**Kick-off: double sink vanity**

Dealers who fit out family bathrooms in North American houses want a floor-standing double sink vanity from us. Two adults must be able to wash side by side, with storage below. The look is traditional painted furniture. We plan 2,000 a year.

**Room and house**
- Wall space is 1,700 mm wide. Shut, nothing may reach more than 660 mm from the wall, handles included.
- Counter 800 to 900 mm above the floor; basin centres at least 700 mm apart.
- Pipes leave the wall behind each basin, 300 to 550 mm above the floor. Traps take G1 1/4.
- Wall studs stand at 406 mm centres, with the vanity centred midway between two.

**Use**
- Water must wipe off the counter into the bowls without meeting a raised rim. A hair iron at 200 °C, put down on the counter, must leave no mark.
- The counter carries 900 N anywhere, including its front edge. Each drawer carries 200 N and opens at least 350 mm.
- With all drawers full and open, a child pulling down on one with 400 N must not tip the vanity. A damaged drawer is acceptable; tipping is not.
- Doors open at least 90 degrees. Gaps round doors and drawers stay between 1 and 4 mm, painted and loaded.
- Taps give at most 5.7 L/min, the water-saving label's limit. With the plug shut, a running tap must not flood the room.
- Expect steam, splashes and wet floors.

**Targets**
- Complete mass no more than 115 kg, for two fitters.
- Works cost no more than US$900, complete with taps and wastes.

**Means**
We have the usual cabinet factory: solid-wood machining, panel processing, veneering, edge banding, presses, spraying and assembly. Our suppliers cover timber, boards, glass, mirrors, metalwork, stone, plastics, hardware and sanitary ware.

# The design

## Keeping two people apart

Basin spacing decides the plan. An undermount basin with a 450 x 350 mm opening is 500 mm wide over its rim, so each cupboard needs a little more than that.

| Question | Option | Result |
|---|---|---|
| Where do the drawers go? | A bank at each end, basins together | At 1,700 mm overall, two 264 mm drawer openings and five 18 mm stiles leave cupboards of about 530 mm. The basins come at most about 575 mm apart: too close |
| | One bank between the basins | Centres 810 mm apart: chosen |
| What is the counter? | Laminated chipboard | Its cut edge round a rimless bowl stays wet and swells |
| | Acrylic sheet | A 200 °C iron scorches it |
| | 20 mm marble | Takes heat and a polished wet edge, but weighs 43 kg with its backsplash, which would bring the vanity to 130 kg |
| | 12 mm sintered stone | Takes both too, and weighs 24 kg with its backsplash: chosen |
| How are the fronts made? | Five-piece frames and panels | 50 pieces and 40 joints in ten fronts |
| | Routed slabs | Ten pieces, no joints: chosen for cost |

The cabinet is 1,520 mm wide: two 85 mm outer stiles, two 525 mm cupboards, two 18 mm inner stiles and the 264 mm drawer bay. Four drawer openings at 175 mm pitch fill its height. The cupboard doors take three of them, and a fixed false front hides each bowl at the level of the fourth.

The bowls sit 7.5 mm inboard of the cupboard centres.

## Stone that cannot bridge its own bowls

The strip of stone in front of a bowl is 107 mm wide and 12 mm thick. If it spanned the 450 mm opening alone, 900 N would give 900 x 450 / 4 / (107 x 12² / 6) = 39 MPa. Sintered stone can be trusted to bear only 35 MPa. Three remedies:

- **A wider strip.** The depth limit allows the counter 80 mm more. That still leaves about 23 MPa, and the top gains 3.7 kg.
- **20 mm stone.** Stress falls to 14 MPa, but the top gains 13 kg, 8 more than the mass target leaves.
- **A stiffer cabinet under it.** A 27 x 70 mm cleat glued under the top rail has a second moment of 772,000 mm⁴, against 22,000 for the 18 x 45 mm rail alone. This is chosen. The same cleat holds the false front.

The cabinet must not sag either. Between the inner front glides it spans 1,270 mm, so an adjustable leg stands under each divider, 380 mm from the front. Load then runs from stone to divider to leg. I estimate 1,030 N on a leg rated at 2,940 N.

## Open for pipes, stiff against racking

A full back would need cutting on site. Two lower back rails end 246 mm above the floor and one upper rail starts at 630 mm, so the whole pipe zone is clear. The upper rail is 200 mm high, runs from side to side through notches in the dividers, and also supports the stone.

It takes four 5 x 80 mm wall screws at ±203 and ±610 mm, to suit the studs. With full drawers open, I estimate that as little as 140 N on a front tips an unfixed cabinet. That front is 411 mm ahead of the front glides, and the knob's face 430 mm. The screws are 660 mm up, so 400 N on the knob pulls them with (400 x 430 - 140 x 411) / 660 = 173 N, shared by four: 43 N each, against several hundred for a 5 mm screw some 45 mm deep in a softwood stud.

## Flush doors and drawers that clear the frame

The fronts lie flush in the frame with 2 mm gaps, and 3 mm where two doors meet. Concealed four-bar hinges carry each door outward as it turns, so its edge clears the stile. The outer stiles are 85 mm wide and the sides behind them only 18 mm, so a batten behind each stile brings the hinge plate level with the opening.

Three-quarter-extension undermount runners, 500 mm long, give 400 mm of travel. Full extension would cost more and the brief doesn't need it. Contents of 200 N and a box of about 30 N make 230 N, against a rating of 30 kg (294 N). The pattern sets the box: 222 mm wide inside and 490 mm long.

## Water that stays in the bowl

Each basin has a 20 mm overflow mouth, 36 mm below its rim. With water at the rim it passes about 0.6 x 314 mm² x 0.84 m/s = 9.5 L/min, against the tap's 5.7. It leads through a channel to a port in the waste below the plug. That port is only 14 mm wide, but 174 mm below the rim: 0.6 x 154 mm² x 1.85 m/s = 10.3 L/min, before losses in the channel.

## Materials and making

| Pieces | Material | Process | What it asks of the shape |
|---|---|---|---|
| Floor, sides, dividers, back rails | 18 mm poplar plywood, at most 500 kg/m³ | Router, then edge boring | 8 mm dowels, leaving 5 mm of board each side |
| Hinge blocks | Poplar plywood | Ripped, cut and bored | Straight strips |
| Drawer boxes | 15 mm plywood, 6 mm bottom | Router | Grooves 5 mm deep, 0.4 mm play |
| Face frame, cleats, door stops | Maple | Planed, sawn, bored | Grain along the length |
| Mouldings, feet | Maple | Mitred, shaped or routed | Scroll curves wider than the cutter |
| Doors and fronts | 18 mm moisture-resistant MDF | Routed on both faces | 7 mm recess with a cutter-made bevel |
| Top, backsplash | 12 mm sintered stone | Bought finished | Rounded edges, no blind holes |

Everything we make is painted cream. The carcass takes 49 dm³ of plywood. In a common sort, at 680 kg/m³, it would bring the vanity to 119 kg; poplar saves 49 x 0.18 = 9 kg.

Bought parts are the stone, china basins, mixers, wastes, hinges, runners, locking clips, knobs, pulls, legs, glides, dowels and screws. Each basin is bedded in silicone and backed by four clips. Their studs screw into 20 mm anchor plates, bonded under the stone with epoxy, as the slab is too thin for 12 mm anchors in holes. A full bowl pulls each plate with about 120 N, or 0.4 MPa on the epoxy.

## From floor panel to bathroom

1. Dowel the dividers to the floor; add the back rails and sides.
2. Glue up the face frame with its hinge blocks and fit it to the carcass.
3. Add corner blocks, mouldings and feet. Paint, keeping the cleats' glue faces bare, then screw on the glides and legs.
4. Fit cleats and false fronts, then runners and drawers, then doors.
5. Bond the anchor plates under the top, then fit basins, wastes and mixers to it.
6. On site, level the cabinet, wind down the legs and drive the wall screws. Bed the top, then the backsplash.

The cleats and drawer boxes have 8 mm holes for the 4 mm screws that hold the fronts, so each front can shift 2 mm to even its gaps.

## Check against the brief

| Target | Verdict |
|---|---|
| Width 1,700 mm | Met: 1,544 over the base moulding |
| Reach 660 mm | Met: 593.5 over the door pulls |
| Counter 800 to 900 mm | Met: 842 |
| Basin centres 700 mm | Met: 810 |
| Pipe zone, studs, traps | Met: back open from 246 to 630 mm, screws at ±203 and ±610 mm, wastes threaded G1 1/4 |
| No raised rim | Met: basins hang under the stone |
| Hot hair iron | To be tested on polished stone |
| 900 N on the counter | To be tested: estimated peak at worst 15 MPa at 1,000 N, against at least 35 |
| 200 N in a drawer | Met by calculation: 230 N on runners rated at 294; spread over the bottom, 200 x 194 / 8 / 2,815 = 1.7 MPa, against 10 or more for plywood even across its face grain |
| Drawer travel 350 mm | Met: 400, with the inner doors out of the way |
| No tipping at 400 N | Met by calculation, only with the wall screws in |
| Doors 90 degrees | Met: 100, with the drawers shut |
| Gaps 1 to 4 mm | Met as drawn: 1.76 to 2.76 painted. Loaded sag and creep may take 0.4 mm; to be tested |
| Tap flow | Met by the mixer's rating of 5.7 L/min |
| Overflow | Mouth sufficient; whole channel to be tested |
| Steam, splashes, wet floors | To be tested on painted samples, feet included; 3 mm nylon glides lift these off the floor |
| 115 kg | Not shown yet: about 110 kg without paint, silicone and epoxy, which must be added up; a sample is to be weighed |
| US$900 | Not costed: bought parts must be quoted and works hours added before release. Routed fronts and three-quarter runners serve it |

These weak spots stay open. The first two need a trial before release, and the dealers must still be asked whether the others will do:

- The mass has less than 5 kg to spare. The stone weighs 24 kg, the carcass's plywood 49 x 0.5 = 24.5 kg and all else 62 kg: about 110 kg, before paint, silicone and epoxy. A finished sample must be weighed, and the plywood's density checked on delivery.
- The stone's margin is about 2.3, so nobody should stand on the counter. I estimate a peak of 5.4 MPa in a 20 mm slab, so at 12 mm it is at worst about 5.4 x (20 / 12)² = 15 MPa, against at least 35 for sintered stone; a load test, with the bowls full and also with the middle legs wound up, must confirm it and the anchor plates' bond.
- The stone relies on the fitter winding down the middle legs, which the fitting instructions must demand.
- An inner door standing fully open blocks the drawers.
- The pulls leave only 16.5 mm for fingers behind the barrel.
- The bracket feet have fixed glides, so an uneven floor needs packing.

design.py (build123d, millimetres) builds the pieces and their assembly, and ends with product, the parts list, where each made piece names the folder of its shop programs. Its other words: bodies: what moves as one, the first standing still; joins: how the copies of a body hold; joints: a tree, each at 0 in the pose drawn; stops: copies that meet at the end of a range; loops: pins that close a linkage; order: each copy with the way it comes from, and how far; show: about six seconds of the product at work; stands: false if it is held, hung or bolted down; mounted: what a wall, door or bench holds; carries: the load of its use; yearly: how many are made in a year; spec: the ratings, loads, sizes and flows of such a product. Part 1 of 2:

FILE: design.py
"""Double-basin bathroom vanity: painted cabinet, four doors, four drawers, sintered stone top."""
from cmath import phase, rect
from math import acos, asin, cos, degrees, radians, sin

from build123d import *


# Carcass and face frame; all sharp edges in reach are sanded to R1
W, D, T = 1520, 560, 18  # width, depth, board
GLIDE, FOOT_H, FOOT_T = 3, 91, 22
DRAWERS, OPENING, BAY = 4, 157, 264  # drawer openings: count, height, width
STILE_W, FRAME_D = 85, 45
BACK_H = 116
UPPER_H, NOTCH_RELIEF = 200, 10  # the upper back rail, which carries the dividers across the span
WALL_HOLES = (-610, -203, 203, 610)  # on 16 inch studs; screws here keep it from tipping with the drawers out
BLOCK_D = 64  # hinge block's depth
CORNER, GLUE_BLOCK = 70, (30, 30, 70)
CLEAT_H, CLEAT_SCREWS = 70, (-200, 200)
END_PLAY = 1  # at each end of a strip that goes between fixed pieces
STOP_L, STOP_D, STOP_H, STOP_SCREWS, STOP_SCREW_Y = 165, 35, 15, (-50, 50), 14
PITCH = OPENING + T
BASE = GLIDE + FOOT_H + T  # underside of the carcass
DECK = BASE + T  # top of its floor
INSIDE_H = DRAWERS * PITCH
H = DECK + INSIDE_H
PANEL_D, INSIDE_W, RAIL_L = D - FRAME_D, W - 2 * T, W - 2 * STILE_W
CUPBOARD_W, CUPBOARD_H = (RAIL_L - BAY) / 2 - T, (DRAWERS - 1) * PITCH - T
CUPBOARD_X, DIVIDER_X = (RAIL_L - CUPBOARD_W) / 2, (BAY + T) / 2
LOWER_BACK_L = (INSIDE_W - BAY) / 2 - T
CLEAT_Z = (OPENING - CLEAT_H) / 2  # from the middle of a false front
RAIL_Z = [k * PITCH - T / 2 for k in range(1, DRAWERS)]  # middles of the drawer rails, above the deck

# Dowels 8 x 30
DOWEL, IN_FACE, IN_END = 8, 12, 18
DOWEL_CORE = 7.9
THROUGH_DOWEL = 50
PANEL_DOWELS = (40, 255, 440)  # from a panel's front edge
BACK_DOWELS, UPPER_DOWELS = (26, BACK_H - 26), (30, UPPER_H / 2, UPPER_H - 30)
RAIL_DOWELS = (12, FRAME_D - 12)
STILE_DOWELS = (140, 290, 610)  # above the deck
BLOCK_DOWELS = (140, CUPBOARD_H - 140)
FLOOR_DOWELS = (-560, -250, 250, 560)
LONG_DOWELS, SHORT_DOWELS = (45, 250), (45, 110)  # feet, from the corner

# Wood screws as diameter and length, and their pilot drills
RAIL_SCREW, BASE_SCREW, SHORT_SCREW = (4, 40), (4, 30), (3.5, 30)
FITTING_SCREW, GLIDE_SCREW, CLIP_SCREW = (3.5, 16), (3, 20), (3.5, 20)
FRONT_SCREW, CLEAT_SCREW, WALL_SCREW, WASHER_HEAD = (4, 30), (4, 40), (5, 80), 14  # these have washer heads
ADJUST_HOLE = 8  # lets a front shift 2 each way on its screws, to even its gaps
PILOT = {3: 2, 3.5: 2.5, 4: 2.8}

# Base
NOSE, NOSE_R, BEARER = 12, 8, 63  # moulding: projection, radius, width under the carcass
SCROLL_H = 55
FRONT_SCROLL, SIDE_SCROLL, REAR_SCROLL = (175, 295, 310, 365), (115, 185, 195, 235), (65, 135, 145, 185)  # toe, knee, heel, tip
FRONT_SCREWS = [(x, 30) for x in (-620, -200, 200, 620)]
SIDE_SCREWS = [(45, y) for y in (160, 400)]  # from the outer face
BACK_SCREWS = [(x, D - 35) for x in (-450, 0, 450)]
GLIDE_D, GLIDE_GRIP, FRONT_GLIDES, SHORT_GLIDES = 19, 2.2, (45, 125), (45,)
# An adjustable leg under each divider keeps the span from sagging and bending the stone
LEG_Y, LEG_D, LEG_L, LEG_PLATE, LEG_PLATE_T = 380, 34, 70, 66, 4
LEG_THREAD, LEG_PITCH, LEG_FOOT_D, LEG_FOOT_T, LEG_FOOT_H = 24, 3, 48, 10, 85
LEG_SCREWS = [(x, y) for x in (-25, 25) for y in (-25, 25)]

# Doors and fronts
GAP, MEETING_GAP = 2, 3
DOOR_W, DOOR_H = (CUPBOARD_W - MEETING_GAP) / 2 - GAP, CUPBOARD_H - 2 * GAP
FRONT_H = OPENING - 2 * GAP
DOOR_MARGIN, FRONT_MARGIN, RECESS, BEVEL = 50, 38, 7, 30  # panel recess: margins, depth, slope
EASE = 1.5  # radius on the fronts' edges
DOOR_ANGLES, DOOR_MAX = (99, 93, 94, 100), 100  # left to right
PULLED = (252, 188, 146, 60)  # drawers, lowest first

# Drawer boxes and runners
# Undermount runner standard (Blum Tandem pattern): inside, the box is 42 narrower than its opening; it is 10 shorter than the runner
BOX_T, BOX_H, BOX_Z, RUNNER_L, RUNNER_ROOM = 15, 100, 14, 500, 21
BOX_L, BOX_PLAY = RUNNER_L - 10, RUNNER_ROOM - BOX_T
BOX_W = BAY - 2 * BOX_PLAY
REBATE, GROOVE, GROOVE_Z, BOTTOM_T, FIT = 7, 5, 13, 6, 0.4
END_L = BOX_W - 2 * (BOX_T - REBATE)
BOTTOM_Z, BOTTOM_INSET = BOX_Z + GROOVE_Z, BOX_T - GROOVE + FIT
FRONT_SCREW_X = 100
# To the same standard: screws on the 32 mm grid, 37 up and 37 behind the front;
# a 6 x 10 hole for the hook, 7 in from the drawer's side and 11 above the underside of its bottom
RUNNER_SCREWS, RUNNER_SCREW_Z = [T + 37 + 32 * k for k in (1, 6, 14)], 37
HOOK_D, HOOK_DEPTH, RUNNER_X, HOOK_Z = 6, 10, RUNNER_ROOM + 7, BOTTOM_Z + 11
TRAVEL, RUNNER_T, CARRIAGE_W = 400, 2, 14
LOCK_W, LOCK_T, LATCH_T, CATCH_Y, CATCH_H = 56, 8, 3, 53, 2.5  # locking clip, and the carriage's catch behind the drawer's head
LOCK_X = RUNNER_X + CARRIAGE_W / 2
LOCK_SCREWS, LOCK_SCREW_Z, LOCK_TILT = (12, 32), 5.5, 10  # the screws slant, so that the driver clears the drawer's bottom

# Concealed hinge: 35 mm cup, 48 mm cup screws, 32 mm plate screws.
# Its places are x + yj, from the front corner of the opening, with the door shut.
CUP_D, CUP_DEPTH, CUP_X, CUP_SCREW_X, CUP_SCREWS = 35, 12, 21.5, 27.5, (-24, 24)
PLATE_Y, PLATE_SCREWS, HINGE_T = 57, (-16, 16), 2
HINGE_Z = (DOOR_H / 2 - 88, 88 - DOOR_H / 2)
ARM_PINS, CUP_PINS = (35 + 15j, 28.5 + 22.5j), (16 + 15j, 11 + 19.5j)
PIN_R, EYE_R, LINK_W, LINK_T, CHEEK = 1.25, 2.3, 10, 2.6, 6.5

# Knobs and pulls, on M4 screws
M4_CLEAR, M4_WASHER = 4.5, (15, 4.3, 1.2)
KNOB_D, KNOB_H, KNOB_WAIST, KNOB_NECK, FACE_D, FACE_SEAT = 34, 23, 19, 14, 26, 20
PULL_CENTRES, PULL_X, PULL_Z = 76, DOOR_W - 28, DOOR_H / 2 - 158
PULL_OUT, PULL_ROD, PULL_POST, PULL_THREAD = 25, 6, 9, 8
BARREL_D, BARREL_L, SPIGOT_D, SPIGOT_L = 17, 36, 5, 10

# Top and plumbing
TOP_T, TOP_SIDE, TOP_FRONT, EDGE_R, CORNER_R = 12, 10, 20, 3, 6
SPLASH_L, SPLASH_H = 1530, 100
BOWL_X, BOWL_Y, BOWL_A, BOWL_B, BOWL_END_R = 405, 262, 225, 175, 145  # centre, half axes, end radius
RIM_W, RIM_T, CHINA = 25, 12, 10
BOWL_DEPTH, BASIN_H, DRAIN_Y = 152, 194, 110
OUTLET_D, DRAIN_D, THROAT_D, DRAIN_PLAIN, DRAIN_L = 44.5, 42, 34, 30, 80  # G1 1/4 waste
FLANGE_D, FLANGE_T, FLANGE_SEAT, GASKET, SQUEEZE = 60, 3, 4, 5, 1  # the flange lies below the bowl's floor
PLUG_D, PLUG_LIFT, PLUG_LAND, GUIDE = 44, 8, 2, (-40, -26)
OVERFLOW, OVERFLOW_D, CHANNEL_D, CHANNEL_Z, WASTE_PORT = (0, -168, -36), 20, 18, -174, 14
RUBBER_T, RUBBER_SQUEEZED = 2, 1.6  # flat seals of plug and cartridge
CLIPS = [(-186, -153, 225), (186, -153, 315), (186, 153, 45), (-186, 153, 135)]  # stud x, y and outward angle
CLIP_T, INSERT_D, INSERT_L, INSERT_PLATE, INSERT_PLATE_T = 3, 10, 10, 20, 1.5
FAUCET_Y, FAUCET_HOLE, SHANK_D = 493, 35, 32  # standard 35 mm deck hole
FAUCET_D, FAUCET_H, LEVER_Z, LEVER_L, LIFT, SWING = 44, 170, 134, 98, 22, 45
SHANK_L, BACK_NUT_D, WASHER_T, SEAL_R, SEAL = 55, 46, 2, 22, 2
SPOUT_D, SPOUT_Z, SPOUT_RUN, SPOUT_R, SPOUT_TIP, SPOUT_DROP = 24, 102, 76, 30, 18, 50
HOSE_D, HOSE_L = 10, 10  # M10x1 ports for the supply hoses
BUTTON_D, BUTTON_Z = 8, 15  # the plug over the lever's set screw, above the pin
# Standard 35 mm cartridge
CARTRIDGE_D, CARTRIDGE_BORE, ROOF, NECK_D, PEG_Y = 35, 31, 3, 22, 12
NUT_D, NUT_L, DOME_H = 37, 8, 8
PIN_D, PIN_UP, STEM, STEM_W, SOCKET = 3, 3, 12, 9, (11.5, 22)
DISC_D, DISC_T, FIXED_T, HOLLOW_W, LAND = 26, 6, 4, 9, 1
INLETS, PORT_D = [(-8, -4.5), (8, -4.5)], 6  # hot, cold
PORT_R, PORT_W, PORT_DEPTH, PORT_ANGLES = 8, 3, 2.5, (20, 65)  # they open in the fixed disc as arcs to each side of the front
STROKE = STEM * sin(radians(LIFT))
DISC_Z = LEVER_Z - NUT_L - 2 * ROOF - DISC_T  # the lapped faces
SEAT_Z = DISC_Z - FIXED_T - RUBBER_SQUEEZED

X, Y, Z = Vector(1, 0, 0), Vector(0, 1, 0), Vector(0, 0, 1)
LO, MID, HI = Align.MIN, Align.CENTER, Align.MAX
SIDES = (-1, 1)
LOCK_WAY = Vector(0, cos(radians(LOCK_TILT)), -sin(radians(LOCK_TILT)))


def facing(way, points):
    """A place at each point, with its z axis along way."""
    return [Location(Plane(p, z_dir=way)) for p in points]


def holes(face, points, d, depth=None):
    """Holes in the face that looks along `face`."""
    with Locations(*facing(face, points)):
        Hole(d / 2, depth)


def dowel_holes(face, points, depth):
    holes(face, points, DOWEL, depth + 1)


def screw_holes(face, points, screw, depth):
    """Countersunk clearance holes for a wood screw."""
    with Locations(*facing(face, points)):
        CounterSinkHole(screw[0] / 2 + 0.25, screw[0], depth, 90)


def pilot_holes(face, points, screw, grip):
    """For a wood screw that has passed through grip."""
    holes(face, points, PILOT[screw[0]], screw[1] - grip)


def block(x, y, z, mode=Mode.ADD):
    """A box between two values on each axis."""
    with Locations((x[0], y[0], z[0])):
        Box(x[1] - x[0], y[1] - y[0], z[1] - z[0], align=LO, mode=mode)


def other_hand(part):
    return mirror(part, Plane.YZ)


# ---- Carcass ----

def make_floor():
    with BuildPart() as floor:
        Box(INSIDE_W, PANEL_D, T, align=(MID, LO, LO))
        for s in SIDES:
            dowel_holes(Z, [(s * DIVIDER_X, y, T) for y in PANEL_DOWELS], IN_FACE)
            dowel_holes(s * X, [(s * INSIDE_W / 2, y, T / 2) for y in PANEL_DOWELS], IN_END)
            pilot_holes(-Z, [(s * (W / 2 - x), y - FRAME_D, 0) for x, y in SIDE_SCREWS], BASE_SCREW, T)
            pilot_holes(-Z, [(s * DIVIDER_X + x, LEG_Y - FRAME_D + y, 0) for x, y in LEG_SCREWS], FITTING_SCREW, LEG_PLATE_T)
        dowel_holes(-Y, [(x, 0, T / 2) for x in FLOOR_DOWELS], IN_END)
        pilot_holes(-Z, [(x, y - FRAME_D, 0) for x, y in BACK_SCREWS], BASE_SCREW, T)
    return floor.part


def make_left_side():
    with BuildPart() as side:
        Box(T, PANEL_D, T + INSIDE_H, align=(HI, LO, LO))
        dowel_holes(X, [(0, y, T / 2) for y in PANEL_DOWELS], IN_FACE)
        dowel_holes(X, [(0, PANEL_D - T / 2, T + z) for z in BACK_DOWELS], IN_FACE)
        dowel_holes(X, [(0, PANEL_D - T / 2, T + INSIDE_H - z) for z in UPPER_DOWELS], IN_FACE)
        dowel_holes(-Y, [(-T / 2, 0, T + z) for z in STILE_DOWELS], IN_END)
    return side.part


def make_right_side():
    return other_hand(make_left_side())


def make_left_divider():
    with BuildPart() as divider:
        Box(T, PANEL_D, INSIDE_H, align=(MID, LO, LO))
        notch_y, notch_z = PANEL_D - T, INSIDE_H - UPPER_H
        block((-T, T), (notch_y, PANEL_D), (notch_z, INSIDE_H), Mode.SUBTRACT)
        holes(X, [(T / 2, notch_y, notch_z)], NOTCH_RELIEF)
        pilot_holes(Y, [(0, notch_y, notch_z + z) for z in UPPER_DOWELS], RAIL_SCREW, T)
        dowel_holes(-Z, [(0, y, 0) for y in PANEL_DOWELS], IN_END)
        dowel_holes(-Y, [(0, 0, z) for z in STILE_DOWELS], IN_END)
        dowel_holes(-X, [(-T / 2, PANEL_D - T / 2, z) for z in BACK_DOWELS], IN_FACE)
        pilot_holes(-X, [(-T / 2, PLATE_Y - FRAME_D, CUPBOARD_H / 2 + h + z) for h in HINGE_Z for z in PLATE_SCREWS], FITTING_SCREW, HINGE_T)
        pilot_holes(X, [(T / 2, y - FRAME_D, k * PITCH + RUNNER_SCREW_Z) for k in range(DRAWERS) for y in RUNNER_SCREWS], FITTING_SCREW, RUNNER_T)
    return divider.part


def make_right_divider():
    return other_hand(make_left_divider())


def make_lower_back_rail():
    with BuildPart() as rail:
        Box(LOWER_BACK_L, T, BACK_H, align=(MID, MID, LO))
        for s in SIDES:
            dowel_holes(s * X, [(s * LOWER_BACK_L / 2, 0, z) for z in BACK_DOWELS], IN_END)
    return rail.part


def make_upper_back_rail():
    with BuildPart() as rail:
        Box(INSIDE_W, T, UPPER_H, align=(MID, MID, LO))
        for s in SIDES:
            dowel_holes(s * X, [(s * INSIDE_W / 2, 0, z) for z in UPPER_DOWELS], IN_END)
            screw_holes(Y, [(s * DIVIDER_X, T / 2, z) for z in UPPER_DOWELS], RAIL_SCREW, T)
        holes(Y, [(x, T / 2, UPPER_DOWELS[0]) for x in WALL_HOLES], WALL_SCREW[0] + 0.5)
    return rail.part


def make_corner_block():
    with BuildPart() as corner:
        with BuildSketch():
            Polygon((0, 0), (CORNER, 0), (CORNER, 10), (10, CORNER), (0, CORNER), align=None)
        extrude(amount=T)
    return corner.part


# ---- Face frame ----

def make_left_stile():
    with BuildPart() as stile:
        Box(STILE_W, FRAME_D, T + INSIDE_H, align=(HI, LO, LO))
        dowel_holes(X, [(0, y, z) for y in RAIL_DOWELS for z in (T / 2, T + RAIL_Z[-1], INSIDE_H + T / 2)], IN_FACE)
        dowel_holes(Y, [(T / 2 - STILE_W, FRAME_D, T + z) for z in STILE_DOWELS], IN_FACE)
        dowel_holes(Y, [(-T / 2, FRAME_D, T + z) for z in BLOCK_DOWELS], IN_FACE)
    return stile.part


def make_right_stile():
    return other_hand(make_left_stile())


def make_left_inner_stile():
    with BuildPart() as stile:
        Box(T, FRAME_D, INSIDE_H - T, align=(MID, LO, LO))
        dowel_holes(-Z, [(0, y, 0) for y in RAIL_DOWELS], IN_END)
        dowel_holes(Z, [(0, y, INSIDE_H - T) for y in RAIL_DOWELS], IN_END)
        dowel_holes(X, [(T / 2, y, z) for y in RAIL_DOWELS for z in RAIL_Z[:-1]], IN_FACE)
        holes(X, [(T / 2, y, RAIL_Z[-1]) for y in RAIL_DOWELS], DOWEL)
        dowel_holes(Y, [(0, FRAME_D, z) for z in STILE_DOWELS], IN_FACE)
    return stile.part


def make_right_inner_stile():
    return other_hand(make_left_inner_stile())


def frame_rail(length):
    """A rail with two dowel holes in each end."""
    Box(length, FRAME_D, T, align=(MID, LO, MID))
    for s in SIDES:
        dowel_holes(s * X, [(s * length / 2, y, 0) for y in RAIL_DOWELS], IN_END)


def make_top_rail():
    with BuildPart() as rail:
        frame_rail(RAIL_L)
        dowel_holes(-Z, [(s * DIVIDER_X, y, -T / 2) for s in SIDES for y in RAIL_DOWELS], IN_FACE)
    return rail.part


def make_bottom_rail():
    with BuildPart() as rail:
        frame_rail(RAIL_L)
        dowel_holes(Z, [(s * DIVIDER_X, y, T / 2) for s in SIDES for y in RAIL_DOWELS], IN_FACE)
        dowel_holes(Y, [(x, FRAME_D, 0) for x in FLOOR_DOWELS], IN_FACE)
        pilot_holes(-Z, [(x, y, -T / 2) for x, y in FRONT_SCREWS], BASE_SCREW, T)
    return rail.part


def make_middle_rail():
    with BuildPart() as rail:
        frame_rail(CUPBOARD_W)
        pilot_holes(-Z, [(x, T + STOP_SCREW_Y, -T / 2) for x in STOP_SCREWS], SHORT_SCREW, STOP_H)
    return rail.part


def make_drawer_rail():
    with BuildPart() as rail:
        frame_rail(BAY)
    return rail.part


def make_hinge_block():
    with BuildPart() as batten:
        Box(T, BLOCK_D, CUPBOARD_H, align=(HI, LO, MID))
        dowel_holes(-Y, [(-T / 2, 0, z - CUPBOARD_H / 2) for z in BLOCK_DOWELS], IN_END)
        pilot_holes(X, [(0, PLATE_Y - FRAME_D, h + z) for h in HINGE_Z for z in PLATE_SCREWS], FITTING_SCREW, HINGE_T)
    return batten.part


def make_door_stop():
    with BuildPart() as stop:
        Box(STOP_L, STOP_D, STOP_H, align=(MID, LO, HI))
        screw_holes(-Z, [(x, STOP_SCREW_Y, -STOP_H) for x in STOP_SCREWS], SHORT_SCREW, STOP_H)
    return stop.part


def make_cleat():
    """Holds a false front, and stiffens the rail that it is glued along."""
    with BuildPart() as cleat:
        Box(CUPBOARD_W - 2 * END_PLAY, FRAME_D - T, CLEAT_H, align=(MID, HI, MID))
        holes(Y, [(x, 0, 0) for x in CLEAT_SCREWS], ADJUST_HOLE)
    return cleat.part


# ---- Base ----

def make_front_moulding():
    with BuildPart() as moulding:
        with BuildSketch():
            Polygon((-W / 2 - NOSE, -NOSE), (W / 2 + NOSE, -NOSE), (W / 2 - BEARER, BEARER), (BEARER - W / 2, BEARER), align=None)
        extrude(amount=T)
        fillet(moulding.edges().filter_by(Axis.X).group_by(Axis.Y)[0], NOSE_R)
        dowel_holes(-Z, [(s * (W / 2 - u), FOOT_T / 2, 0) for s in SIDES for u in LONG_DOWELS], IN_FACE)
        screw_holes(-Z, [(x, y, 0) for x, y in FRONT_SCREWS], BASE_SCREW, T)
    return moulding.part


def make_left_moulding():
    with BuildPart() as moulding:
        with BuildSketch():
            Polygon((-NOSE, -NOSE), (BEARER, BEARER), (BEARER, D), (-NOSE, D), align=None)
        extrude(amount=T)
        fillet(moulding.edges().filter_by(Axis.Y).group_by(Axis.X)[0], NOSE_R)
        dowel_holes(-Z, [(FOOT_T / 2, y, 0) for u in SHORT_DOWELS for y in (u, D - u)], IN_FACE)
        dowel_holes(-Z, [(SHORT_DOWELS[0], D - FOOT_T / 2, 0)], IN_FACE)
        screw_holes(-Z, [(x, y, 0) for x, y in SIDE_SCREWS], BASE_SCREW, T)
    return moulding.part


def make_right_moulding():
    return other_hand(make_left_moulding())


def make_back_bearer():
    with BuildPart() as bearer:
        Box(W - 2 * (BEARER + END_PLAY), BEARER, T, align=(MID, HI, LO))
        dowel_holes(-Z, [(s * (W / 2 - SHORT_DOWELS[1]), -FOOT_T / 2, 0) for s in SIDES], IN_FACE)
        screw_holes(-Z, [(x, y - D, 0) for x, y in BACK_SCREWS], BASE_SCREW, T)
    return bearer.part


def bracket_foot(scroll, dowels, glides):
    toe, knee, heel, tip = scroll
    with BuildPart() as foot:
        with BuildSketch(Plane.XZ):
            with BuildLine():
                rise = TangentArc((toe, 0), ((toe + knee) / 2, SCROLL_H / 2), tangent=(1, 0))
                TangentArc(rise @ 1, (knee, SCROLL_H), tangent=rise % 1)
                Line((knee, SCROLL_H), (heel, SCROLL_H))
                TangentArc((heel, SCROLL_H), (tip, FOOT_H), tangent=(1, 0))
                Polyline((tip, FOOT_H), (0, FOOT_H), (0, 0), (toe, 0))
            make_face()
        extrude(amount=FOOT_T, dir=Y)
        split(bisect_by=Plane((0, 0, 0), z_dir=X - Y))
        dowel_holes(Z, [(u, FOOT_T / 2, FOOT_H) for u in dowels], IN_END)
        pilot_holes(-Z, [(u, FOOT_T / 2, 0) for u in glides], GLIDE_SCREW, GLIDE_GRIP)
    return foot.part


def make_left_front_foot():
    return bracket_foot(FRONT_SCROLL, LONG_DOWELS, FRONT_GLIDES)


def make_right_front_foot():
    return other_hand(make_left_front_foot())

def make_right_side_foot():
    return bracket_foot(SIDE_SCROLL, SHORT_DOWELS, SHORT_GLIDES)


def make_left_side_foot():
    return other_hand(make_right_side_foot())


def make_left_rear_foot():
    return bracket_foot(REAR_SCROLL, SHORT_DOWELS, SHORT_GLIDES)


def make_right_rear_foot():
    return other_hand(make_left_rear_foot())


def make_glue_block():
    with BuildPart() as glue_block:
        Box(*GLUE_BLOCK, align=(LO, LO, HI))
    return glue_block.part

# ---- Doors and fronts: moisture-resistant MDF, painted all round ----

def panel(width, height, margin):
    """An MDF slab, face at y = 0, with eased edges and a bevelled recess."""
    slab = Box(width, T, height, align=(MID, LO, MID))
    fillet(slab.edges().filter_by(Axis.Y, reverse=True), EASE)
    with BuildPart(mode=Mode.PRIVATE) as recess:
        with BuildSketch(Plane.ZX):
            Rectangle(height - 2 * margin, width - 2 * margin)
        extrude(amount=RECESS, taper=90 - BEVEL)
    add(recess.part, mode=Mode.SUBTRACT)


def make_left_door():
    with BuildPart() as door:
        panel(DOOR_W, DOOR_H, DOOR_MARGIN)
        holes(Y, [(CUP_X - DOOR_W / 2, T, h) for h in HINGE_Z], CUP_D, CUP_DEPTH)
        pilot_holes(Y, [(CUP_SCREW_X - DOOR_W / 2, T, h + z) for h in HINGE_Z for z in CUP_SCREWS], FITTING_SCREW, HINGE_T)
        holes(Y, [(PULL_X - DOOR_W / 2, T, PULL_Z + s * PULL_CENTRES / 2) for s in SIDES], M4_CLEAR)
    return door.part


def make_right_door():
    return other_hand(make_left_door())


def make_false_front():
    with BuildPart() as front:
        panel(CUPBOARD_W - 2 * GAP, FRONT_H, FRONT_MARGIN)
        pilot_holes(Y, [(x, T, s * CLEAT_Z) for s in SIDES for x in CLEAT_SCREWS], CLEAT_SCREW, FRAME_D - T)
    return front.part


def make_drawer_front():
    with BuildPart() as front:
        panel(BAY - 2 * GAP, FRONT_H, FRONT_MARGIN)
        pilot_holes(Y, [(s * FRONT_SCREW_X, T, 0) for s in SIDES], FRONT_SCREW, BOX_T)
        holes(Y, [(0, T, 0)], M4_CLEAR)
    return front.part


# ---- Drawer box ----

def make_drawer_side():
    with BuildPart() as side:
        Box(BOX_T, BOX_L, BOX_H, align=(HI, MID, LO))
        with Locations(*[(0, s * (BOX_L - BOX_T) / 2, 0) for s in SIDES]):
            Box(REBATE, BOX_T, BOX_H, align=(HI, MID, LO), mode=Mode.SUBTRACT)
        with Locations((0, 0, GROOVE_Z)):
            Box(GROOVE, BOX_L, BOTTOM_T + FIT, align=(HI, MID, LO), mode=Mode.SUBTRACT)
    return side.part


def lock_screws(s):
    """The heads of a locking clip's screws, from the lower inner edge of the drawer's head."""
    return [Vector(s * (BAY / 2 - LOCK_X - x), LOCK_T, LOCK_SCREW_Z) for x in LOCK_SCREWS]


def make_drawer_head():
    with BuildPart() as head:
        Box(END_L, BOX_T, BOX_H, align=(MID, HI, LO))
        with Locations((0, 0, GROOVE_Z)):
            Box(END_L, GROOVE, BOTTOM_T + FIT, align=(MID, HI, LO), mode=Mode.SUBTRACT)
        holes(Y, [(x, 0, OPENING / 2 - BOX_Z) for x in (-FRONT_SCREW_X, 0, FRONT_SCREW_X)], ADJUST_HOLE)
        pilot_holes(LOCK_WAY, lock_screws(-1) + lock_screws(1), CLIP_SCREW, 0)
    return head.part


def make_drawer_back():
    with BuildPart() as back:
        Box(END_L, BOX_T, BOX_H - GROOVE_Z, align=(MID, HI, LO))
        with Locations((0, -BOX_T)):
            Box(END_L, GROOVE, BOTTOM_T, align=(MID, LO, LO), mode=Mode.SUBTRACT)
        holes(Y, [(s * (BAY / 2 - RUNNER_X), 0, HOOK_Z - BOTTOM_Z) for s in SIDES], HOOK_D, HOOK_DEPTH)
    return back.part


def make_drawer_bottom():
    with BuildPart() as bottom:
        Box(BOX_W - 2 * BOTTOM_INSET, BOX_L - 2 * BOTTOM_INSET, BOTTOM_T, align=(MID, MID, LO))
    return bottom.part


# ---- Bought: knobs and pulls of plated zinc and porcelain ----

def make_knob():
    seat = FACE_D / 2
    with BuildPart() as knob:
        with BuildSketch(Plane.XZ) as section:
            with BuildLine():
                stem = Polyline((2, KNOB_NECK), (2, 0), (6.5, 0), (7, 9))
                cove = RadiusArc(stem @ 1, (12, 15.5), 7.5)
                RadiusArc(cove @ 1, (KNOB_D / 2, KNOB_WAIST), -8)
                rim = TangentArc((KNOB_D / 2, KNOB_WAIST), (FACE_D / 2 + 1.5, KNOB_H), tangent=(-0.04, 1))
                Polyline(rim @ 1, (seat + 0.2, KNOB_H), (seat, FACE_SEAT), (FACE_D / 2 - 2, FACE_SEAT), (3, KNOB_NECK), (2, KNOB_NECK))
            make_face()
            fillet(section.vertices().sort_by_distance((seat, FACE_SEAT))[0], 0.4)
        revolve(axis=Axis.Z)
    return knob.part


def make_knob_face():
    with BuildPart() as face:
        with BuildSketch(Plane.XZ):
            with BuildLine():
                TangentArc((0, 6), (FACE_D / 2, 3), tangent=(1, 0))
                Polyline((FACE_D / 2, 3), (FACE_D / 2, 0.5), (FACE_D / 2 - 0.5, 0), (0, 0), (0, 6))
            make_face()
        revolve(axis=Axis.Z)
    return face.part


def make_pull_arm():
    """Half of a bow: a leaf and a post on the door, a quarter bend, and a collar and spigot for the barrel."""
    bend, collar = PULL_OUT - PULL_POST, (PULL_CENTRES - BARREL_L) / 2
    with BuildPart() as arm:
        with BuildSketch(Plane.XZ):
            with BuildLine():
                ThreePointArc((-23, -3), (-7, 4), (9, -3))
                Line((9, -3), (-23, -3))
            make_face()
        revolve(axis=Axis((0, 0, -3), X))
        split(bisect_by=Plane.XY)
        Cone(4.8, PULL_ROD / 2, PULL_POST, align=(MID, MID, LO))
        with BuildSketch(Plane.XY.offset(PULL_POST)):
            Circle(PULL_ROD / 2)
        revolve(axis=Axis((bend, 0, PULL_POST), Y), revolution_arc=90)
        with BuildSketch(Plane.XZ):
            with Locations((0, PULL_OUT)):
                Polygon((bend, 0), (collar + SPIGOT_L, 0), (collar + SPIGOT_L, SPIGOT_D / 2), (collar, SPIGOT_D / 2), (collar, 4.5),
                        (collar - 1.5, 4.5), (bend, PULL_ROD / 2), align=None)
        revolve(axis=Axis((0, 0, PULL_OUT), X))
        holes(-Z, [(0, 0, 0)], 4, PULL_THREAD)
    return arm.part


def make_pull_barrel():
    with BuildPart() as barrel:
        with BuildSketch(Plane.XZ):
            with BuildLine():
                belly = ThreePointArc((6.5, -BARREL_L / 2), (BARREL_D / 2, 0), (6.5, BARREL_L / 2))
                Polyline(belly @ 1, (SPIGOT_D / 2, BARREL_L / 2), (SPIGOT_D / 2, -BARREL_L / 2), belly @ 0)
            make_face()
        revolve(axis=Axis.Z)
    return barrel.part


# ---- Bought: sintered stone top and backsplash, which come cut, drilled and polished from the stone works ----

def bowl_oval():
    """Four tangent arcs, about the bowl's centre."""
    end = BOWL_A - BOWL_END_R
    flank = (end**2 + BOWL_B**2 - BOWL_END_R**2) / (2 * (BOWL_B - BOWL_END_R))
    x, y = flank * end / (flank - BOWL_END_R), BOWL_END_R * (flank - BOWL_B) / (flank - BOWL_END_R)
    with BuildSketch() as oval:
        with BuildLine():
            for s in SIDES:
                ThreePointArc((s * x, -y), (s * BOWL_A, 0), (s * x, y))
                ThreePointArc((-x, s * y), (0, s * BOWL_B), (x, s * y))
        make_face()
    return oval.sketch


def make_top():
    with BuildPart() as top:
        with BuildSketch() as plan:
            with Locations((0, -TOP_FRONT)):
                Rectangle(W + 2 * TOP_SIDE, D + TOP_FRONT, align=(MID, LO))
            fillet(plan.vertices().group_by(Axis.Y)[0], CORNER_R)
            with Locations(*[(s * BOWL_X, BOWL_Y) for s in SIDES]):
                add(bowl_oval(), mode=Mode.SUBTRACT)
        extrude(amount=TOP_T)
        under, face = top.faces().filter_by(Plane.XY).sort_by(Axis.Z)
        fillet([e for e in face.edges() + under.outer_wire().edges() if e.center().Y < D - 1], EDGE_R)
        holes(Z, [(s * BOWL_X, FAUCET_Y, TOP_T) for s in SIDES], FAUCET_HOLE)
    return top.part


def make_backsplash():
    with BuildPart() as splash:
        Box(SPLASH_L, TOP_T, SPLASH_H, align=(MID, HI, LO))
        fillet(splash.edges().group_by(Axis.Y)[0].sort_by(Axis.Z)[1:], EDGE_R)
    return splash.part


# ---- Bought: basin, drain and faucet ----

def make_basin():
    a, b = BOWL_A + 2, BOWL_B + 2
    rows = [(a, b, 0, 0), (a - 13, b - 10, 7, -45), (180, 142, 26, -95), (120, 98, 62, -132), (62, 56, 95, -148), (34, 33, DRAIN_Y, -BOWL_DEPTH)]
    channel = [(0, -193, -RIM_T / 2), (0, -179, -57), (0, -130, -114), (0, -43, -154), (0, 37, -171), (0, DRAIN_Y, CHANNEL_Z)]
    with BuildPart() as basin:
        for grow, drop, mode in ((CHINA, CHINA, Mode.ADD), (0, 0, Mode.SUBTRACT)):
            for half_x, half_y, y, z in rows:
                with BuildSketch(Plane((0, y, z - drop if z else 0))):
                    Ellipse(half_x + grow, half_y + grow)
            loft(mode=mode)
        with BuildSketch():
            Ellipse(BOWL_A + RIM_W, BOWL_B + RIM_W)
            Ellipse(a + 3, b + 3, mode=Mode.SUBTRACT)
        extrude(amount=-RIM_T)
        with Locations((0, DRAIN_Y, -BASIN_H)):
            Cylinder(36, BASIN_H - BOWL_DEPTH - 3, align=(MID, MID, LO))
        path = Edge.make_spline([Vector(p) for p in channel])
        for r, start, mode in ((CHANNEL_D / 2 + 7, 0.012, Mode.ADD), (CHANNEL_D / 2, 0.04, Mode.SUBTRACT)):  # overflow channel
            run = path.trim(start, 1)
            with BuildSketch(Plane(run @ 0, z_dir=run % 0)):
                Circle(r)
            sweep(path=run, mode=mode)
        holes(Y, [OVERFLOW], OVERFLOW_D, 17)
        with Locations((0, DRAIN_Y, CHANNEL_Z)):  # the channel ends in a gallery round the waste
            Cylinder(OUTLET_D / 2 + 6, CHANNEL_D + 2, mode=Mode.SUBTRACT)
        with Locations((0, DRAIN_Y, -BOWL_DEPTH)):
            CounterBoreHole(OUTLET_D / 2, FLANGE_D / 2 + 0.5, FLANGE_SEAT)
    return basin.part


def make_drain():  # the plumber's trap screws on its G1 1/4 thread
    with BuildPart() as drain:
        with BuildSketch(Plane.XZ):
            Polygon((THROAT_D / 2, PLUG_LAND), (THROAT_D / 2, -DRAIN_L), (DRAIN_D / 2, -DRAIN_L), (DRAIN_D / 2, 0), (FLANGE_D / 2, 0),
                    (FLANGE_D / 2, FLANGE_T), (PLUG_D / 2, PLUG_LAND), align=None)
        revolve(axis=Axis.Z)
        holes(Y, [(0, 0, CHANNEL_Z + BOWL_DEPTH + FLANGE_SEAT)], WASTE_PORT, DRAIN_D)
        with BuildSketch(Plane.XY.offset(GUIDE[0])):  # a bar across the throat guides the plug
            Rectangle(THROAT_D + 2, 3)
            Circle(7)
            Circle(3.1, mode=Mode.SUBTRACT)
        extrude(amount=GUIDE[1] - GUIDE[0])
    return drain.part


def make_drain_plug():
    """As it stands when shut. One push latches it down, the next lets it spring up; the latch is inside its stem."""
    under, collar = PLUG_LAND + RUBBER_SQUEEZED, GUIDE[0] - PLUG_LIFT
    with BuildPart() as plug:
        with BuildSketch(Plane.XZ):
            with BuildLine():
                cap = TangentArc((0, under + 5), (PLUG_D / 2, under + 1.5), tangent=(1, 0))
                Polyline(cap @ 1, (PLUG_D / 2, under), (THROAT_D / 2 - 3, under), (THROAT_D / 2 - 3, 0), (6, -3), (6, GUIDE[1]), (3, GUIDE[1]),
                         (3, collar), (4.5, collar), (4.5, collar - 2), (0, collar - 2), cap @ 0)
            make_face()
        revolve(axis=Axis.Z)
    return plug.part


def ring(outside, bore, thickness, seat=HI):
    with BuildPart() as washer:
        Cylinder(outside / 2, thickness, align=(MID, MID, seat))
        Hole(bore / 2)
    return washer.part


def back_nut(flange, thread):
    with BuildPart() as nut:
        Cylinder(flange / 2, 3, align=(MID, MID, HI))
        with BuildSketch():
            RegularPolygon(thread / 2 + 3, 6, major_radius=False)
        extrude(amount=-11)
        Hole(thread / 2)
    return nut.part


def spout_line():
    with BuildLine(Plane.YZ) as spout:
        run = Line((PORT_D, SPOUT_Z), (-SPOUT_RUN, SPOUT_Z))
        bend = JernArc(run @ 1, run % 1, SPOUT_R, SPOUT_DROP)
        Line(bend @ 1, bend @ 1 + SPOUT_TIP * (bend % 1))
    return Wire(spout.edges())


def make_faucet_body():
    """Hot (left) and cold rise to the cartridge's seat; a port in its middle leads to the spout."""
    spout = spout_line()
    with BuildPart() as body:
        with BuildSketch(Plane.XZ):
            Polygon((0, -SHANK_L), (SHANK_D / 2, -SHANK_L), (SHANK_D / 2, 0), (25, 0), (25, 5), (FAUCET_D / 2, 8), (FAUCET_D / 2, LEVER_Z), (0, LEVER_Z), align=None)
            with Locations((SEAL_R, 0)):
                Rectangle(1.35 * SEAL, 0.8 * SEAL, align=(MID, LO), mode=Mode.SUBTRACT)
        revolve(axis=Axis.Z)
        for d, mode in ((SPOUT_D, Mode.ADD), (PORT_D + 1, Mode.SUBTRACT)):
            with BuildSketch(Plane(spout @ 0, z_dir=Y)):
                Circle(d / 2)
            sweep(path=spout, mode=mode)
        holes(spout % 1, [spout @ 1], SPOUT_D - 6, 2)  # aerator
        with Locations((0, 0, LEVER_Z)):
            CounterBoreHole(CARTRIDGE_D / 2 + 0.1, NUT_D / 2, NUT_L + 1, LEVER_Z - SEAT_Z)
        holes(Z, [(0, 0, SEAT_Z)], PORT_D, SEAT_Z - SPOUT_Z)
        inlets = [(x, y, -SHANK_L) for x, y in INLETS]
        holes(-Z, inlets, HOSE_D, HOSE_L)
        holes(-Z, inlets, PORT_D, SHANK_L + SEAT_Z)
    return body.part


def make_cartridge_shell():
    """Its roof holds the swivel down on the discs, and its rib keys the fixed one."""
    high = LEVER_Z - NUT_L - SEAT_Z
    with BuildPart() as shell:
        Cylinder(CARTRIDGE_D / 2, high, align=(MID, MID, LO))
        with Locations(*facing(-Z, [(0, 0, 0)])):
            CounterBoreHole(NECK_D / 2 + 0.1, CARTRIDGE_BORE / 2, high - ROOF)
        block((-2, 2), (DISC_D / 2 + 1, CARTRIDGE_D / 2 - 1), (0, FIXED_T))
        with BuildSketch(Plane.XY.offset(high)):  # the swing's two stops
            with BuildLine(mode=Mode.PRIVATE) as slot:
                CenterArc((0, 0), PEG_Y, 90 - SWING, 2 * SWING)
            SlotArc(slot.line.edge(), 3)
        extrude(amount=-ROOF, mode=Mode.SUBTRACT)
    return shell.part


def make_cartridge_seal():
    """Three joined rings, which seal the ports and press the two discs together."""
    with BuildPart() as seal:
        with Locations((0, 0), *INLETS):
            Cylinder(PORT_D / 2 + 2, RUBBER_T)
            Hole(PORT_D / 2)
    return seal.part


def make_fixed_disc():
    first, last = PORT_ANGLES
    with BuildPart() as disc:
        Cylinder(CARTRIDGE_BORE / 2, FIXED_T, align=(MID, MID, HI))
        Hole(PORT_D / 2)
        block((-2, 2), (DISC_D / 2 + 1, CARTRIDGE_D), (-FIXED_T, 0), Mode.SUBTRACT)
        holes(-Z, [(x, y, -FIXED_T) for x, y in INLETS], PORT_D, PORT_DEPTH)
        with BuildSketch():
            for s in SIDES:
                with BuildLine(mode=Mode.PRIVATE) as port:
                    CenterArc((0, 0), PORT_R, 270 + s * first, s * (last - first))
                SlotArc(port.line.edge(), PORT_W)
        extrude(amount=-PORT_DEPTH, mode=Mode.SUBTRACT)
    return disc.part


def make_faucet_disc():
    """Its hollow lies over the outlet. Slid forward, it reaches both ports; swung to a stop, only one."""
    nose, tail, ball = PORT_W / 2 + LAND - PORT_R, PORT_D / 2 + STROKE, LEVER_Z + PIN_UP - STEM - DISC_Z
    with BuildPart() as disc:
        with Locations((0, STROKE / 2)):
            Cylinder(DISC_D / 2, DISC_T, align=(MID, MID, LO))
        with BuildSketch():
            with Locations((0, (nose + tail) / 2)):
                SlotOverall(tail - nose, HOLLOW_W, rotation=90)
        extrude(amount=DISC_T / 2, mode=Mode.SUBTRACT)
        block((-STEM_W / 2, STEM_W / 2), (-3.5, 3.5), (DISC_T, ball + 2))  # the lug that the stem drives
        holes(Z, [(0, 0, ball + 2)], 4.5, 4.5)
    return disc.part


def make_faucet_swivel():
    """The cartridge's head: it turns in the shell, guides the disc's lug and carries the stem's pin."""
    pin = LEVER_Z + PIN_UP - DISC_Z - DISC_T
    with BuildPart() as swivel:
        Cylinder(CARTRIDGE_BORE / 2 - 0.2, ROOF, align=(MID, MID, LO))
        Cylinder(NECK_D / 2, pin + 4, align=(MID, MID, LO))
        with Locations((0, PEG_Y)):
            Cylinder(1.45, 2 * ROOF - 0.5, align=(MID, MID, LO))
        block((-STEM_W / 2 - 0.05, STEM_W / 2 + 0.05), (-STROKE - 4, 7), (0, pin + 4), Mode.SUBTRACT)
        holes(X, [(0, 0, pin)], PIN_D)
    return swivel.part


def make_faucet_stem():
    """About its pin: a square for the lever above, a ball in the disc's lug below."""
    with BuildPart() as stem:
        block((-STEM_W / 2, STEM_W / 2), (-STEM_W / 2, STEM_W / 2), (-4, SOCKET[1]))
        Cylinder(1.4, STEM, align=(MID, MID, HI))
        with Locations((0, 0, -STEM)):
            Sphere(2.2)
        holes(X, [(0, 0, 0)], PIN_D + 0.1)
    return stem.part


def make_cartridge_nut():
    """It clamps the shell on the seat and shuts the pin in; its dome closes the gap under the lever."""
    with BuildPart() as nut:
        Sphere(NUT_D / 2, arc_size1=0, align=(MID, MID, LO))
        split(bisect_by=Plane.XY.offset(DOME_H), keep=Keep.BOTTOM)
        Cylinder(NUT_D / 2, NUT_L, align=(MID, MID, HI))
        Hole(NECK_D / 2 + 0.2)
        holes(Z, [(s * (NECK_D / 2 + 3), 0, DOME_H) for s in SIDES], 3, 4)  # for a pin spanner
    return nut.part


def make_faucet_lever():
    """About the stem's pin. The skirt meets the body in front when shut, and behind when open."""
    cap = FAUCET_H - LEVER_Z
    with BuildPart() as lever:
        with Locations((0, 0, -PIN_UP)):
            Cylinder(FAUCET_D / 2, cap, align=(MID, MID, LO))
        fillet(lever.edges().sort_by(Axis.Z)[-1], 2)
        with Locations(*facing(-Y, [(0, 0, cap - 11)])):
            Cylinder(4, LEVER_L - 5, align=(MID, MID, LO))
            with Locations((0, 0, LEVER_L - 5)):
                Sphere(5.5)
        with BuildPart(mode=Mode.SUBTRACT):
            Sphere(NUT_D / 2 + 1.5)
            split(bisect_by=Plane.XY.offset(SOCKET[0]), keep=Keep.BOTTOM)
        split(bisect_by=Plane.XY.rotated((LIFT, 0, 0)).offset(-PIN_UP))
        block((-STEM_W / 2, STEM_W / 2), (-STEM_W / 2, STEM_W / 2), SOCKET, Mode.SUBTRACT)
        with Locations(*facing(-Y, [(0, -FAUCET_D / 2, BUTTON_Z)])):
            CounterBoreHole(2, BUTTON_D / 2, 3, FAUCET_D / 2)
    return lever.part


def make_lever_button():
    with BuildPart() as button:
        Cylinder(BUTTON_D / 2, 4, align=(MID, MID, LO))
        fillet(button.edges().sort_by(Axis.Z)[-1], 1)
    return button.part


def make_insert():
    """A plate bonded under the stone, with a threaded collar. The epoxy keys into its six holes."""
    with BuildPart() as insert:
        Cylinder(INSERT_PLATE / 2, INSERT_PLATE_T, align=(MID, MID, HI))
        with PolarLocations(7.5, 6):
            Hole(1.25)
        Cylinder(INSERT_D / 2, INSERT_L, align=(MID, MID, HI))
        holes(-Z, [(0, 0, -INSERT_L)], 6, INSERT_L - INSERT_PLATE_T)
    return insert.part


def make_clip():
    with BuildPart() as clip:
        block((-26, 16), (-9, 9), (-RIM_T - CLIP_T, -RIM_T))
        block((16 - CLIP_T, 16), (-9, 9), (-RIM_T, 0))
        with BuildSketch():
            SlotOverall(14, 6.6)
        extrude(amount=-2 * RIM_T, mode=Mode.SUBTRACT)
    return clip.part


# ---- Bought: concealed hinge and undermount runner ----

def xy(p):
    return p.real, p.imag

def make_hinge_arm():
    with BuildPart() as arm:
        with BuildSketch():
            Polygon((32.5, 13), (35, 12), (38, 14), (38, 30), (24, 62), (22, 88), (HINGE_T, 88), (HINGE_T, 47), (16, 44), (26, 28), (25.5, 21), align=None)
        extrude(amount=CHEEK, both=True)
        block((0, 40), (0, 28), (-LINK_W / 2 - 0.1, LINK_W / 2 + 0.1), Mode.SUBTRACT)
        with Locations(*map(xy, ARM_PINS)):
            Cylinder(PIN_R, 2 * CHEEK)
        with BuildSketch(Plane.YZ):
            with Locations((PLATE_Y, 0)):
                RectangleRounded(20, 52, 6)
        extrude(amount=HINGE_T)
        with Locations(*facing(X, [(20, y, 0) for y in (68, 80)])):  # adjusting screws
            Cylinder(4, 5.5, align=(MID, MID, LO))
        screw_holes(X, [(HINGE_T, PLATE_Y, z) for z in PLATE_SCREWS], FITTING_SCREW, HINGE_T)
    return arm.part

def make_hinge_cup():
    with BuildPart() as cup:
        with Locations(*facing(-Y, [(GAP + CUP_X, T, 0)])):
            Cylinder(CUP_D / 2 - 0.2, CUP_DEPTH - 0.5, align=(MID, MID, LO))
        with BuildSketch(Plane.XZ.offset(-T)):
            with Locations((GAP + CUP_SCREW_X + 2, 0)):
                RectangleRounded(22, 62, 8)
        extrude(amount=-HINGE_T)
        block((8.3, 38.7), (7, 2 * T), (-CHEEK - 0.5, CHEEK + 0.5), Mode.SUBTRACT)
        for s in SIDES:
            with BuildSketch(Plane.XY.offset(s * (LINK_W / 2 + 0.1))):
                Polygon((8, 6.5), (19, 6.5), (19, 17), (13, 22.5), (8, 22.5), align=None)
            extrude(amount=s * 2.4)
        with Locations(*map(xy, CUP_PINS)):
            Cylinder(PIN_R, 2 * CHEEK)
        screw_holes(Y, [(GAP + CUP_SCREW_X, T + HINGE_T, z) for z in CUP_SCREWS], FITTING_SCREW, HINGE_T)
    return cup.part


def linkage(angle):
    """The two cup pins, and how far each link has turned, with the door open by angle."""
    turn = rect(1, -radians(angle))
    long, short = (c - a for a, c in zip(ARM_PINS, CUP_PINS))
    span = (CUP_PINS[1] - CUP_PINS[0]) * turn
    base = ARM_PINS[1] - span - ARM_PINS[0]
    spread = acos((abs(long) ** 2 + abs(base) ** 2 - abs(short) ** 2) / (2 * abs(long) * abs(base)))
    pin = ARM_PINS[0] + rect(abs(long), phase(base) + spread)
    pins = (pin, pin + span)
    return pins, [degrees(phase((p - a) / (c - a))) for p, a, c in zip(pins, ARM_PINS, CUP_PINS)]


def fold(angle):
    """The angle between the door and the long link."""
    return angle + linkage(angle)[1][0]


def hinge_link(k, bow, lugs=()):
    ends = xy(ARM_PINS[k]), xy(CUP_PINS[k])
    with BuildPart() as link:
        with BuildSketch():
            with BuildLine(mode=Mode.PRIVATE) as spine:
                SagittaArc(*ends, bow)
            SlotArc(spine.line.edge(), LINK_T)
            with Locations(*ends, *lugs):
                Circle(EYE_R)
            with Locations(*ends):
                Circle(PIN_R + 0.04, mode=Mode.SUBTRACT)
        extrude(amount=LINK_W / 2, both=True)
    return link.part


def make_long_link():
    """Its lug meets the short link's eye when the door is fully open."""
    span = CUP_PINS[1] - CUP_PINS[0]
    lug = CUP_PINS[0] + span * rect(1, -radians(fold(DOOR_MAX)) - 2 * asin(EYE_R / abs(span)))
    return hinge_link(0, 6, [xy(lug)])


def make_short_link():
    return hinge_link(1, 1.5)


def make_left_runner():
    front, rear = T + BOX_T + 3, T + RUNNER_L - 6
    with BuildPart() as runner:
        block((0, RUNNER_T), (T + 4, rear), (2, RUNNER_SCREW_Z + 7))
        block((0, RUNNER_X + 7), (T + 4, rear), (2, 4))
        block((RUNNER_X - 1, RUNNER_X + 1), (front, rear), (4, 11))
        block((RUNNER_X - 5.4, RUNNER_X + 5.4), (front, rear), (10.6, BOTTOM_Z - 1.55))
        for y in (front, front + 10 + TRAVEL):  # end stops
            block((RUNNER_X + 3, RUNNER_X + 7), (y, y + 5), (4, 8.5))
        screw_holes(X, [(RUNNER_T, y, RUNNER_SCREW_Z) for y in RUNNER_SCREWS], FITTING_SCREW, RUNNER_T)
    return runner.part


def make_right_runner():
    return other_hand(make_left_runner())


def make_left_carriage():
    front, rear, top = T + BOX_T, T + BOX_L + END_PLAY, BOTTOM_Z
    wide = (LOCK_X - CARRIAGE_W, LOCK_X)
    with BuildPart() as carriage:
        block(wide, (front, rear), (9, top))
        block((RUNNER_X - 5.5, RUNNER_X + 5.5), (front + 2, rear), (10.5, top - 1.5), Mode.SUBTRACT)
        block((RUNNER_X - 2, RUNNER_X + 2), (front + 2, rear), (9, 11), Mode.SUBTRACT)
        block((RUNNER_X + 3, RUNNER_X + 7), (front + 8 + TRAVEL, front + 13 + TRAVEL), (5, 9))  # stop finger
        block((LOCK_X, LOCK_X + CATCH_H), (front + CATCH_Y - 6, front + CATCH_Y), (BOX_Z + 1, top - 1))  # catch for the locking clip
        block(wide, (rear, rear + 2), (top - 1.5, HOOK_Z + 6))  # rear hook
        with Locations(*facing(-Y, [(RUNNER_X, rear, HOOK_Z)])):
            Cylinder(HOOK_D / 2 - 0.5, 9, align=(MID, MID, LO))
    return carriage.part


def make_right_carriage():
    return other_hand(make_left_carriage())


def make_left_locking_clip():
    """Under the drawer's front corner. Its barb snaps behind the carriage's catch; a finger draws the lever inward to free it."""
    clear, barb = CATCH_H + 0.5, CATCH_Y + 0.1
    with BuildPart() as clip:
        with BuildSketch(Plane((LOCK_X - BAY / 2, 0, 0))) as plan:
            Polygon((0.2, 0), (LOCK_W, 0), (LOCK_W, LOCK_T), (0.2 + LATCH_T, LOCK_T), (clear + LATCH_T, barb - 9), (clear + LATCH_T, barb + 8),
                    (14, barb + 23), (11.5, barb + 24.5), (clear, barb + 9), (0.5, barb + 2), (0.5, barb), (clear, barb), (clear, barb - 9), (0.2, LOCK_T), align=None)
            fillet(plan.vertices().sort_by_distance((LATCH_T, LOCK_T))[0], 3)
        extrude(amount=GROOVE_Z - 0.5)
        screw_holes(LOCK_WAY, lock_screws(-1), CLIP_SCREW, 2 * LOCK_T)
    return clip.part


def make_right_locking_clip():
    return other_hand(make_left_locking_clip())


# ---- Standard parts ----

def wood_screw(d, length):
    with BuildPart() as screw:
        with BuildSketch(Plane.XZ):
            Polygon((0, 0), (0, -length), (0.15, -length), (d / 2, 1.2 * d - length), (d / 2, -d / 2), (d, 0), align=None)
        revolve(axis=Axis.Z)
    return screw.part


def washer_head_screw(d, length):
    with BuildPart() as screw:
        with BuildSketch(Plane.XZ):
            Polygon((0, 3.5), (0, -length), (0.15, -length), (d / 2, 1.2 * d - length), (d / 2, 0), (WASHER_HEAD / 2, 0), (WASHER_HEAD / 2, 1),
                    (4.5, 1.5), (3.5, 3.5), align=None)
        revolve(axis=Axis.Z)
    return screw.part


def pan_screw(length):
    with BuildPart() as screw:
        Cylinder(4, 3.1, align=(MID, MID, LO))
        fillet(screw.edges().sort_by(Axis.Z)[-1], 1.7)
        Cylinder(2, length, align=(MID, MID, HI))
    return screw.part


def rod(d, length):
    return Cylinder(d / 2, length, align=(MID, MID, HI))


def make_glide():
    with BuildPart() as glide:
        Cylinder(GLIDE_D / 2, GLIDE, align=(MID, MID, HI))
        fillet(glide.edges().sort_by(Axis.Z)[0], 1.5)
        screw_holes(-Z, [(0, 0, -GLIDE_GRIP)], GLIDE_SCREW, GLIDE)
    return glide.part


def make_leg():
    with BuildPart() as leg:
        with BuildSketch():
            RectangleRounded(LEG_PLATE, LEG_PLATE, 8)
        extrude(amount=-LEG_PLATE_T)
        Cylinder(LEG_D / 2, LEG_L, align=(MID, MID, HI))
        holes(-Z, [(0, 0, -LEG_L)], LEG_THREAD, LEG_L - LEG_PLATE_T)
        screw_holes(-Z, [(x, y, -LEG_PLATE_T) for x, y in LEG_SCREWS], FITTING_SCREW, LEG_PLATE_T)
    return leg.part


def make_leg_foot():
    """The fitter winds it down to the floor by its flats, once the cabinet is level."""
    with BuildPart() as foot:
        with BuildSketch():
            RegularPolygon(LEG_FOOT_D / 2, 8)
        extrude(amount=LEG_FOOT_T)
        Cylinder(LEG_THREAD / 2, LEG_FOOT_H, align=(MID, MID, LO))
    return foot.part


def wing_nut():
    with BuildPart() as nut:
        Cone(6, 4.8, 7.8, align=(MID, MID, LO))
        with BuildSketch(Plane.XZ):
            Polygon((-5, 2.8), (5, 2.8), (15, 13.8), (10, 15.6), (4, 7.8), (-4, 7.8), (-10, 15.6), (-15, 13.8), align=None)
        extrude(amount=1.2, both=True)
        Hole(3)
    return nut.part


# ---- Where things stand ----

HAND = {-1: "Left", 1: "Right"}
FLIP = Rot(0, 180, 0)
SIDE_OF = {-1: 1, 1: 2}  # copy number of the left and the right one
FEET = [  # copy, corner, turn, the way it runs, dowels, glides, what carries each dowel
    ("Left front foot-1", (-W / 2, 0), 0, 1, LONG_DOWELS, FRONT_GLIDES, ["Front moulding-1"] * 2),
    ("Right front foot-1", (W / 2, 0), 0, -1, LONG_DOWELS, FRONT_GLIDES, ["Front moulding-1"] * 2),
    ("Left side foot-1", (-W / 2, 0), -90, -1, SHORT_DOWELS, SHORT_GLIDES, ["Left moulding-1"] * 2),
    ("Right side foot-1", (W / 2, 0), 90, 1, SHORT_DOWELS, SHORT_GLIDES, ["Right moulding-1"] * 2),
    ("Left rear foot-1", (-W / 2, D), -90, 1, SHORT_DOWELS, SHORT_GLIDES, ["Left moulding-1"] * 2),
    ("Right rear foot-1", (W / 2, D), 90, -1, SHORT_DOWELS, SHORT_GLIDES, ["Right moulding-1"] * 2),
    ("Left side foot-2", (-W / 2, D), 180, -1, SHORT_DOWELS, SHORT_GLIDES, ["Left moulding-1", "Back bearer-1"]),
    ("Right side foot-2", (W / 2, D), 180, 1, SHORT_DOWELS, SHORT_GLIDES, ["Right moulding-1", "Back bearer-1"])]
foot_at = {name: Pos(*corner, GLIDE) * Rot(0, 0, turn) for name, corner, turn, *_ in FEET}
glides = [foot_at[name] * Pos(way * u, FOOT_T / 2) for name, _, _, way, _, under, _ in FEET for u in under]
leg_at = [Pos(s * DIVIDER_X, LEG_Y, BASE) for s in SIDES]
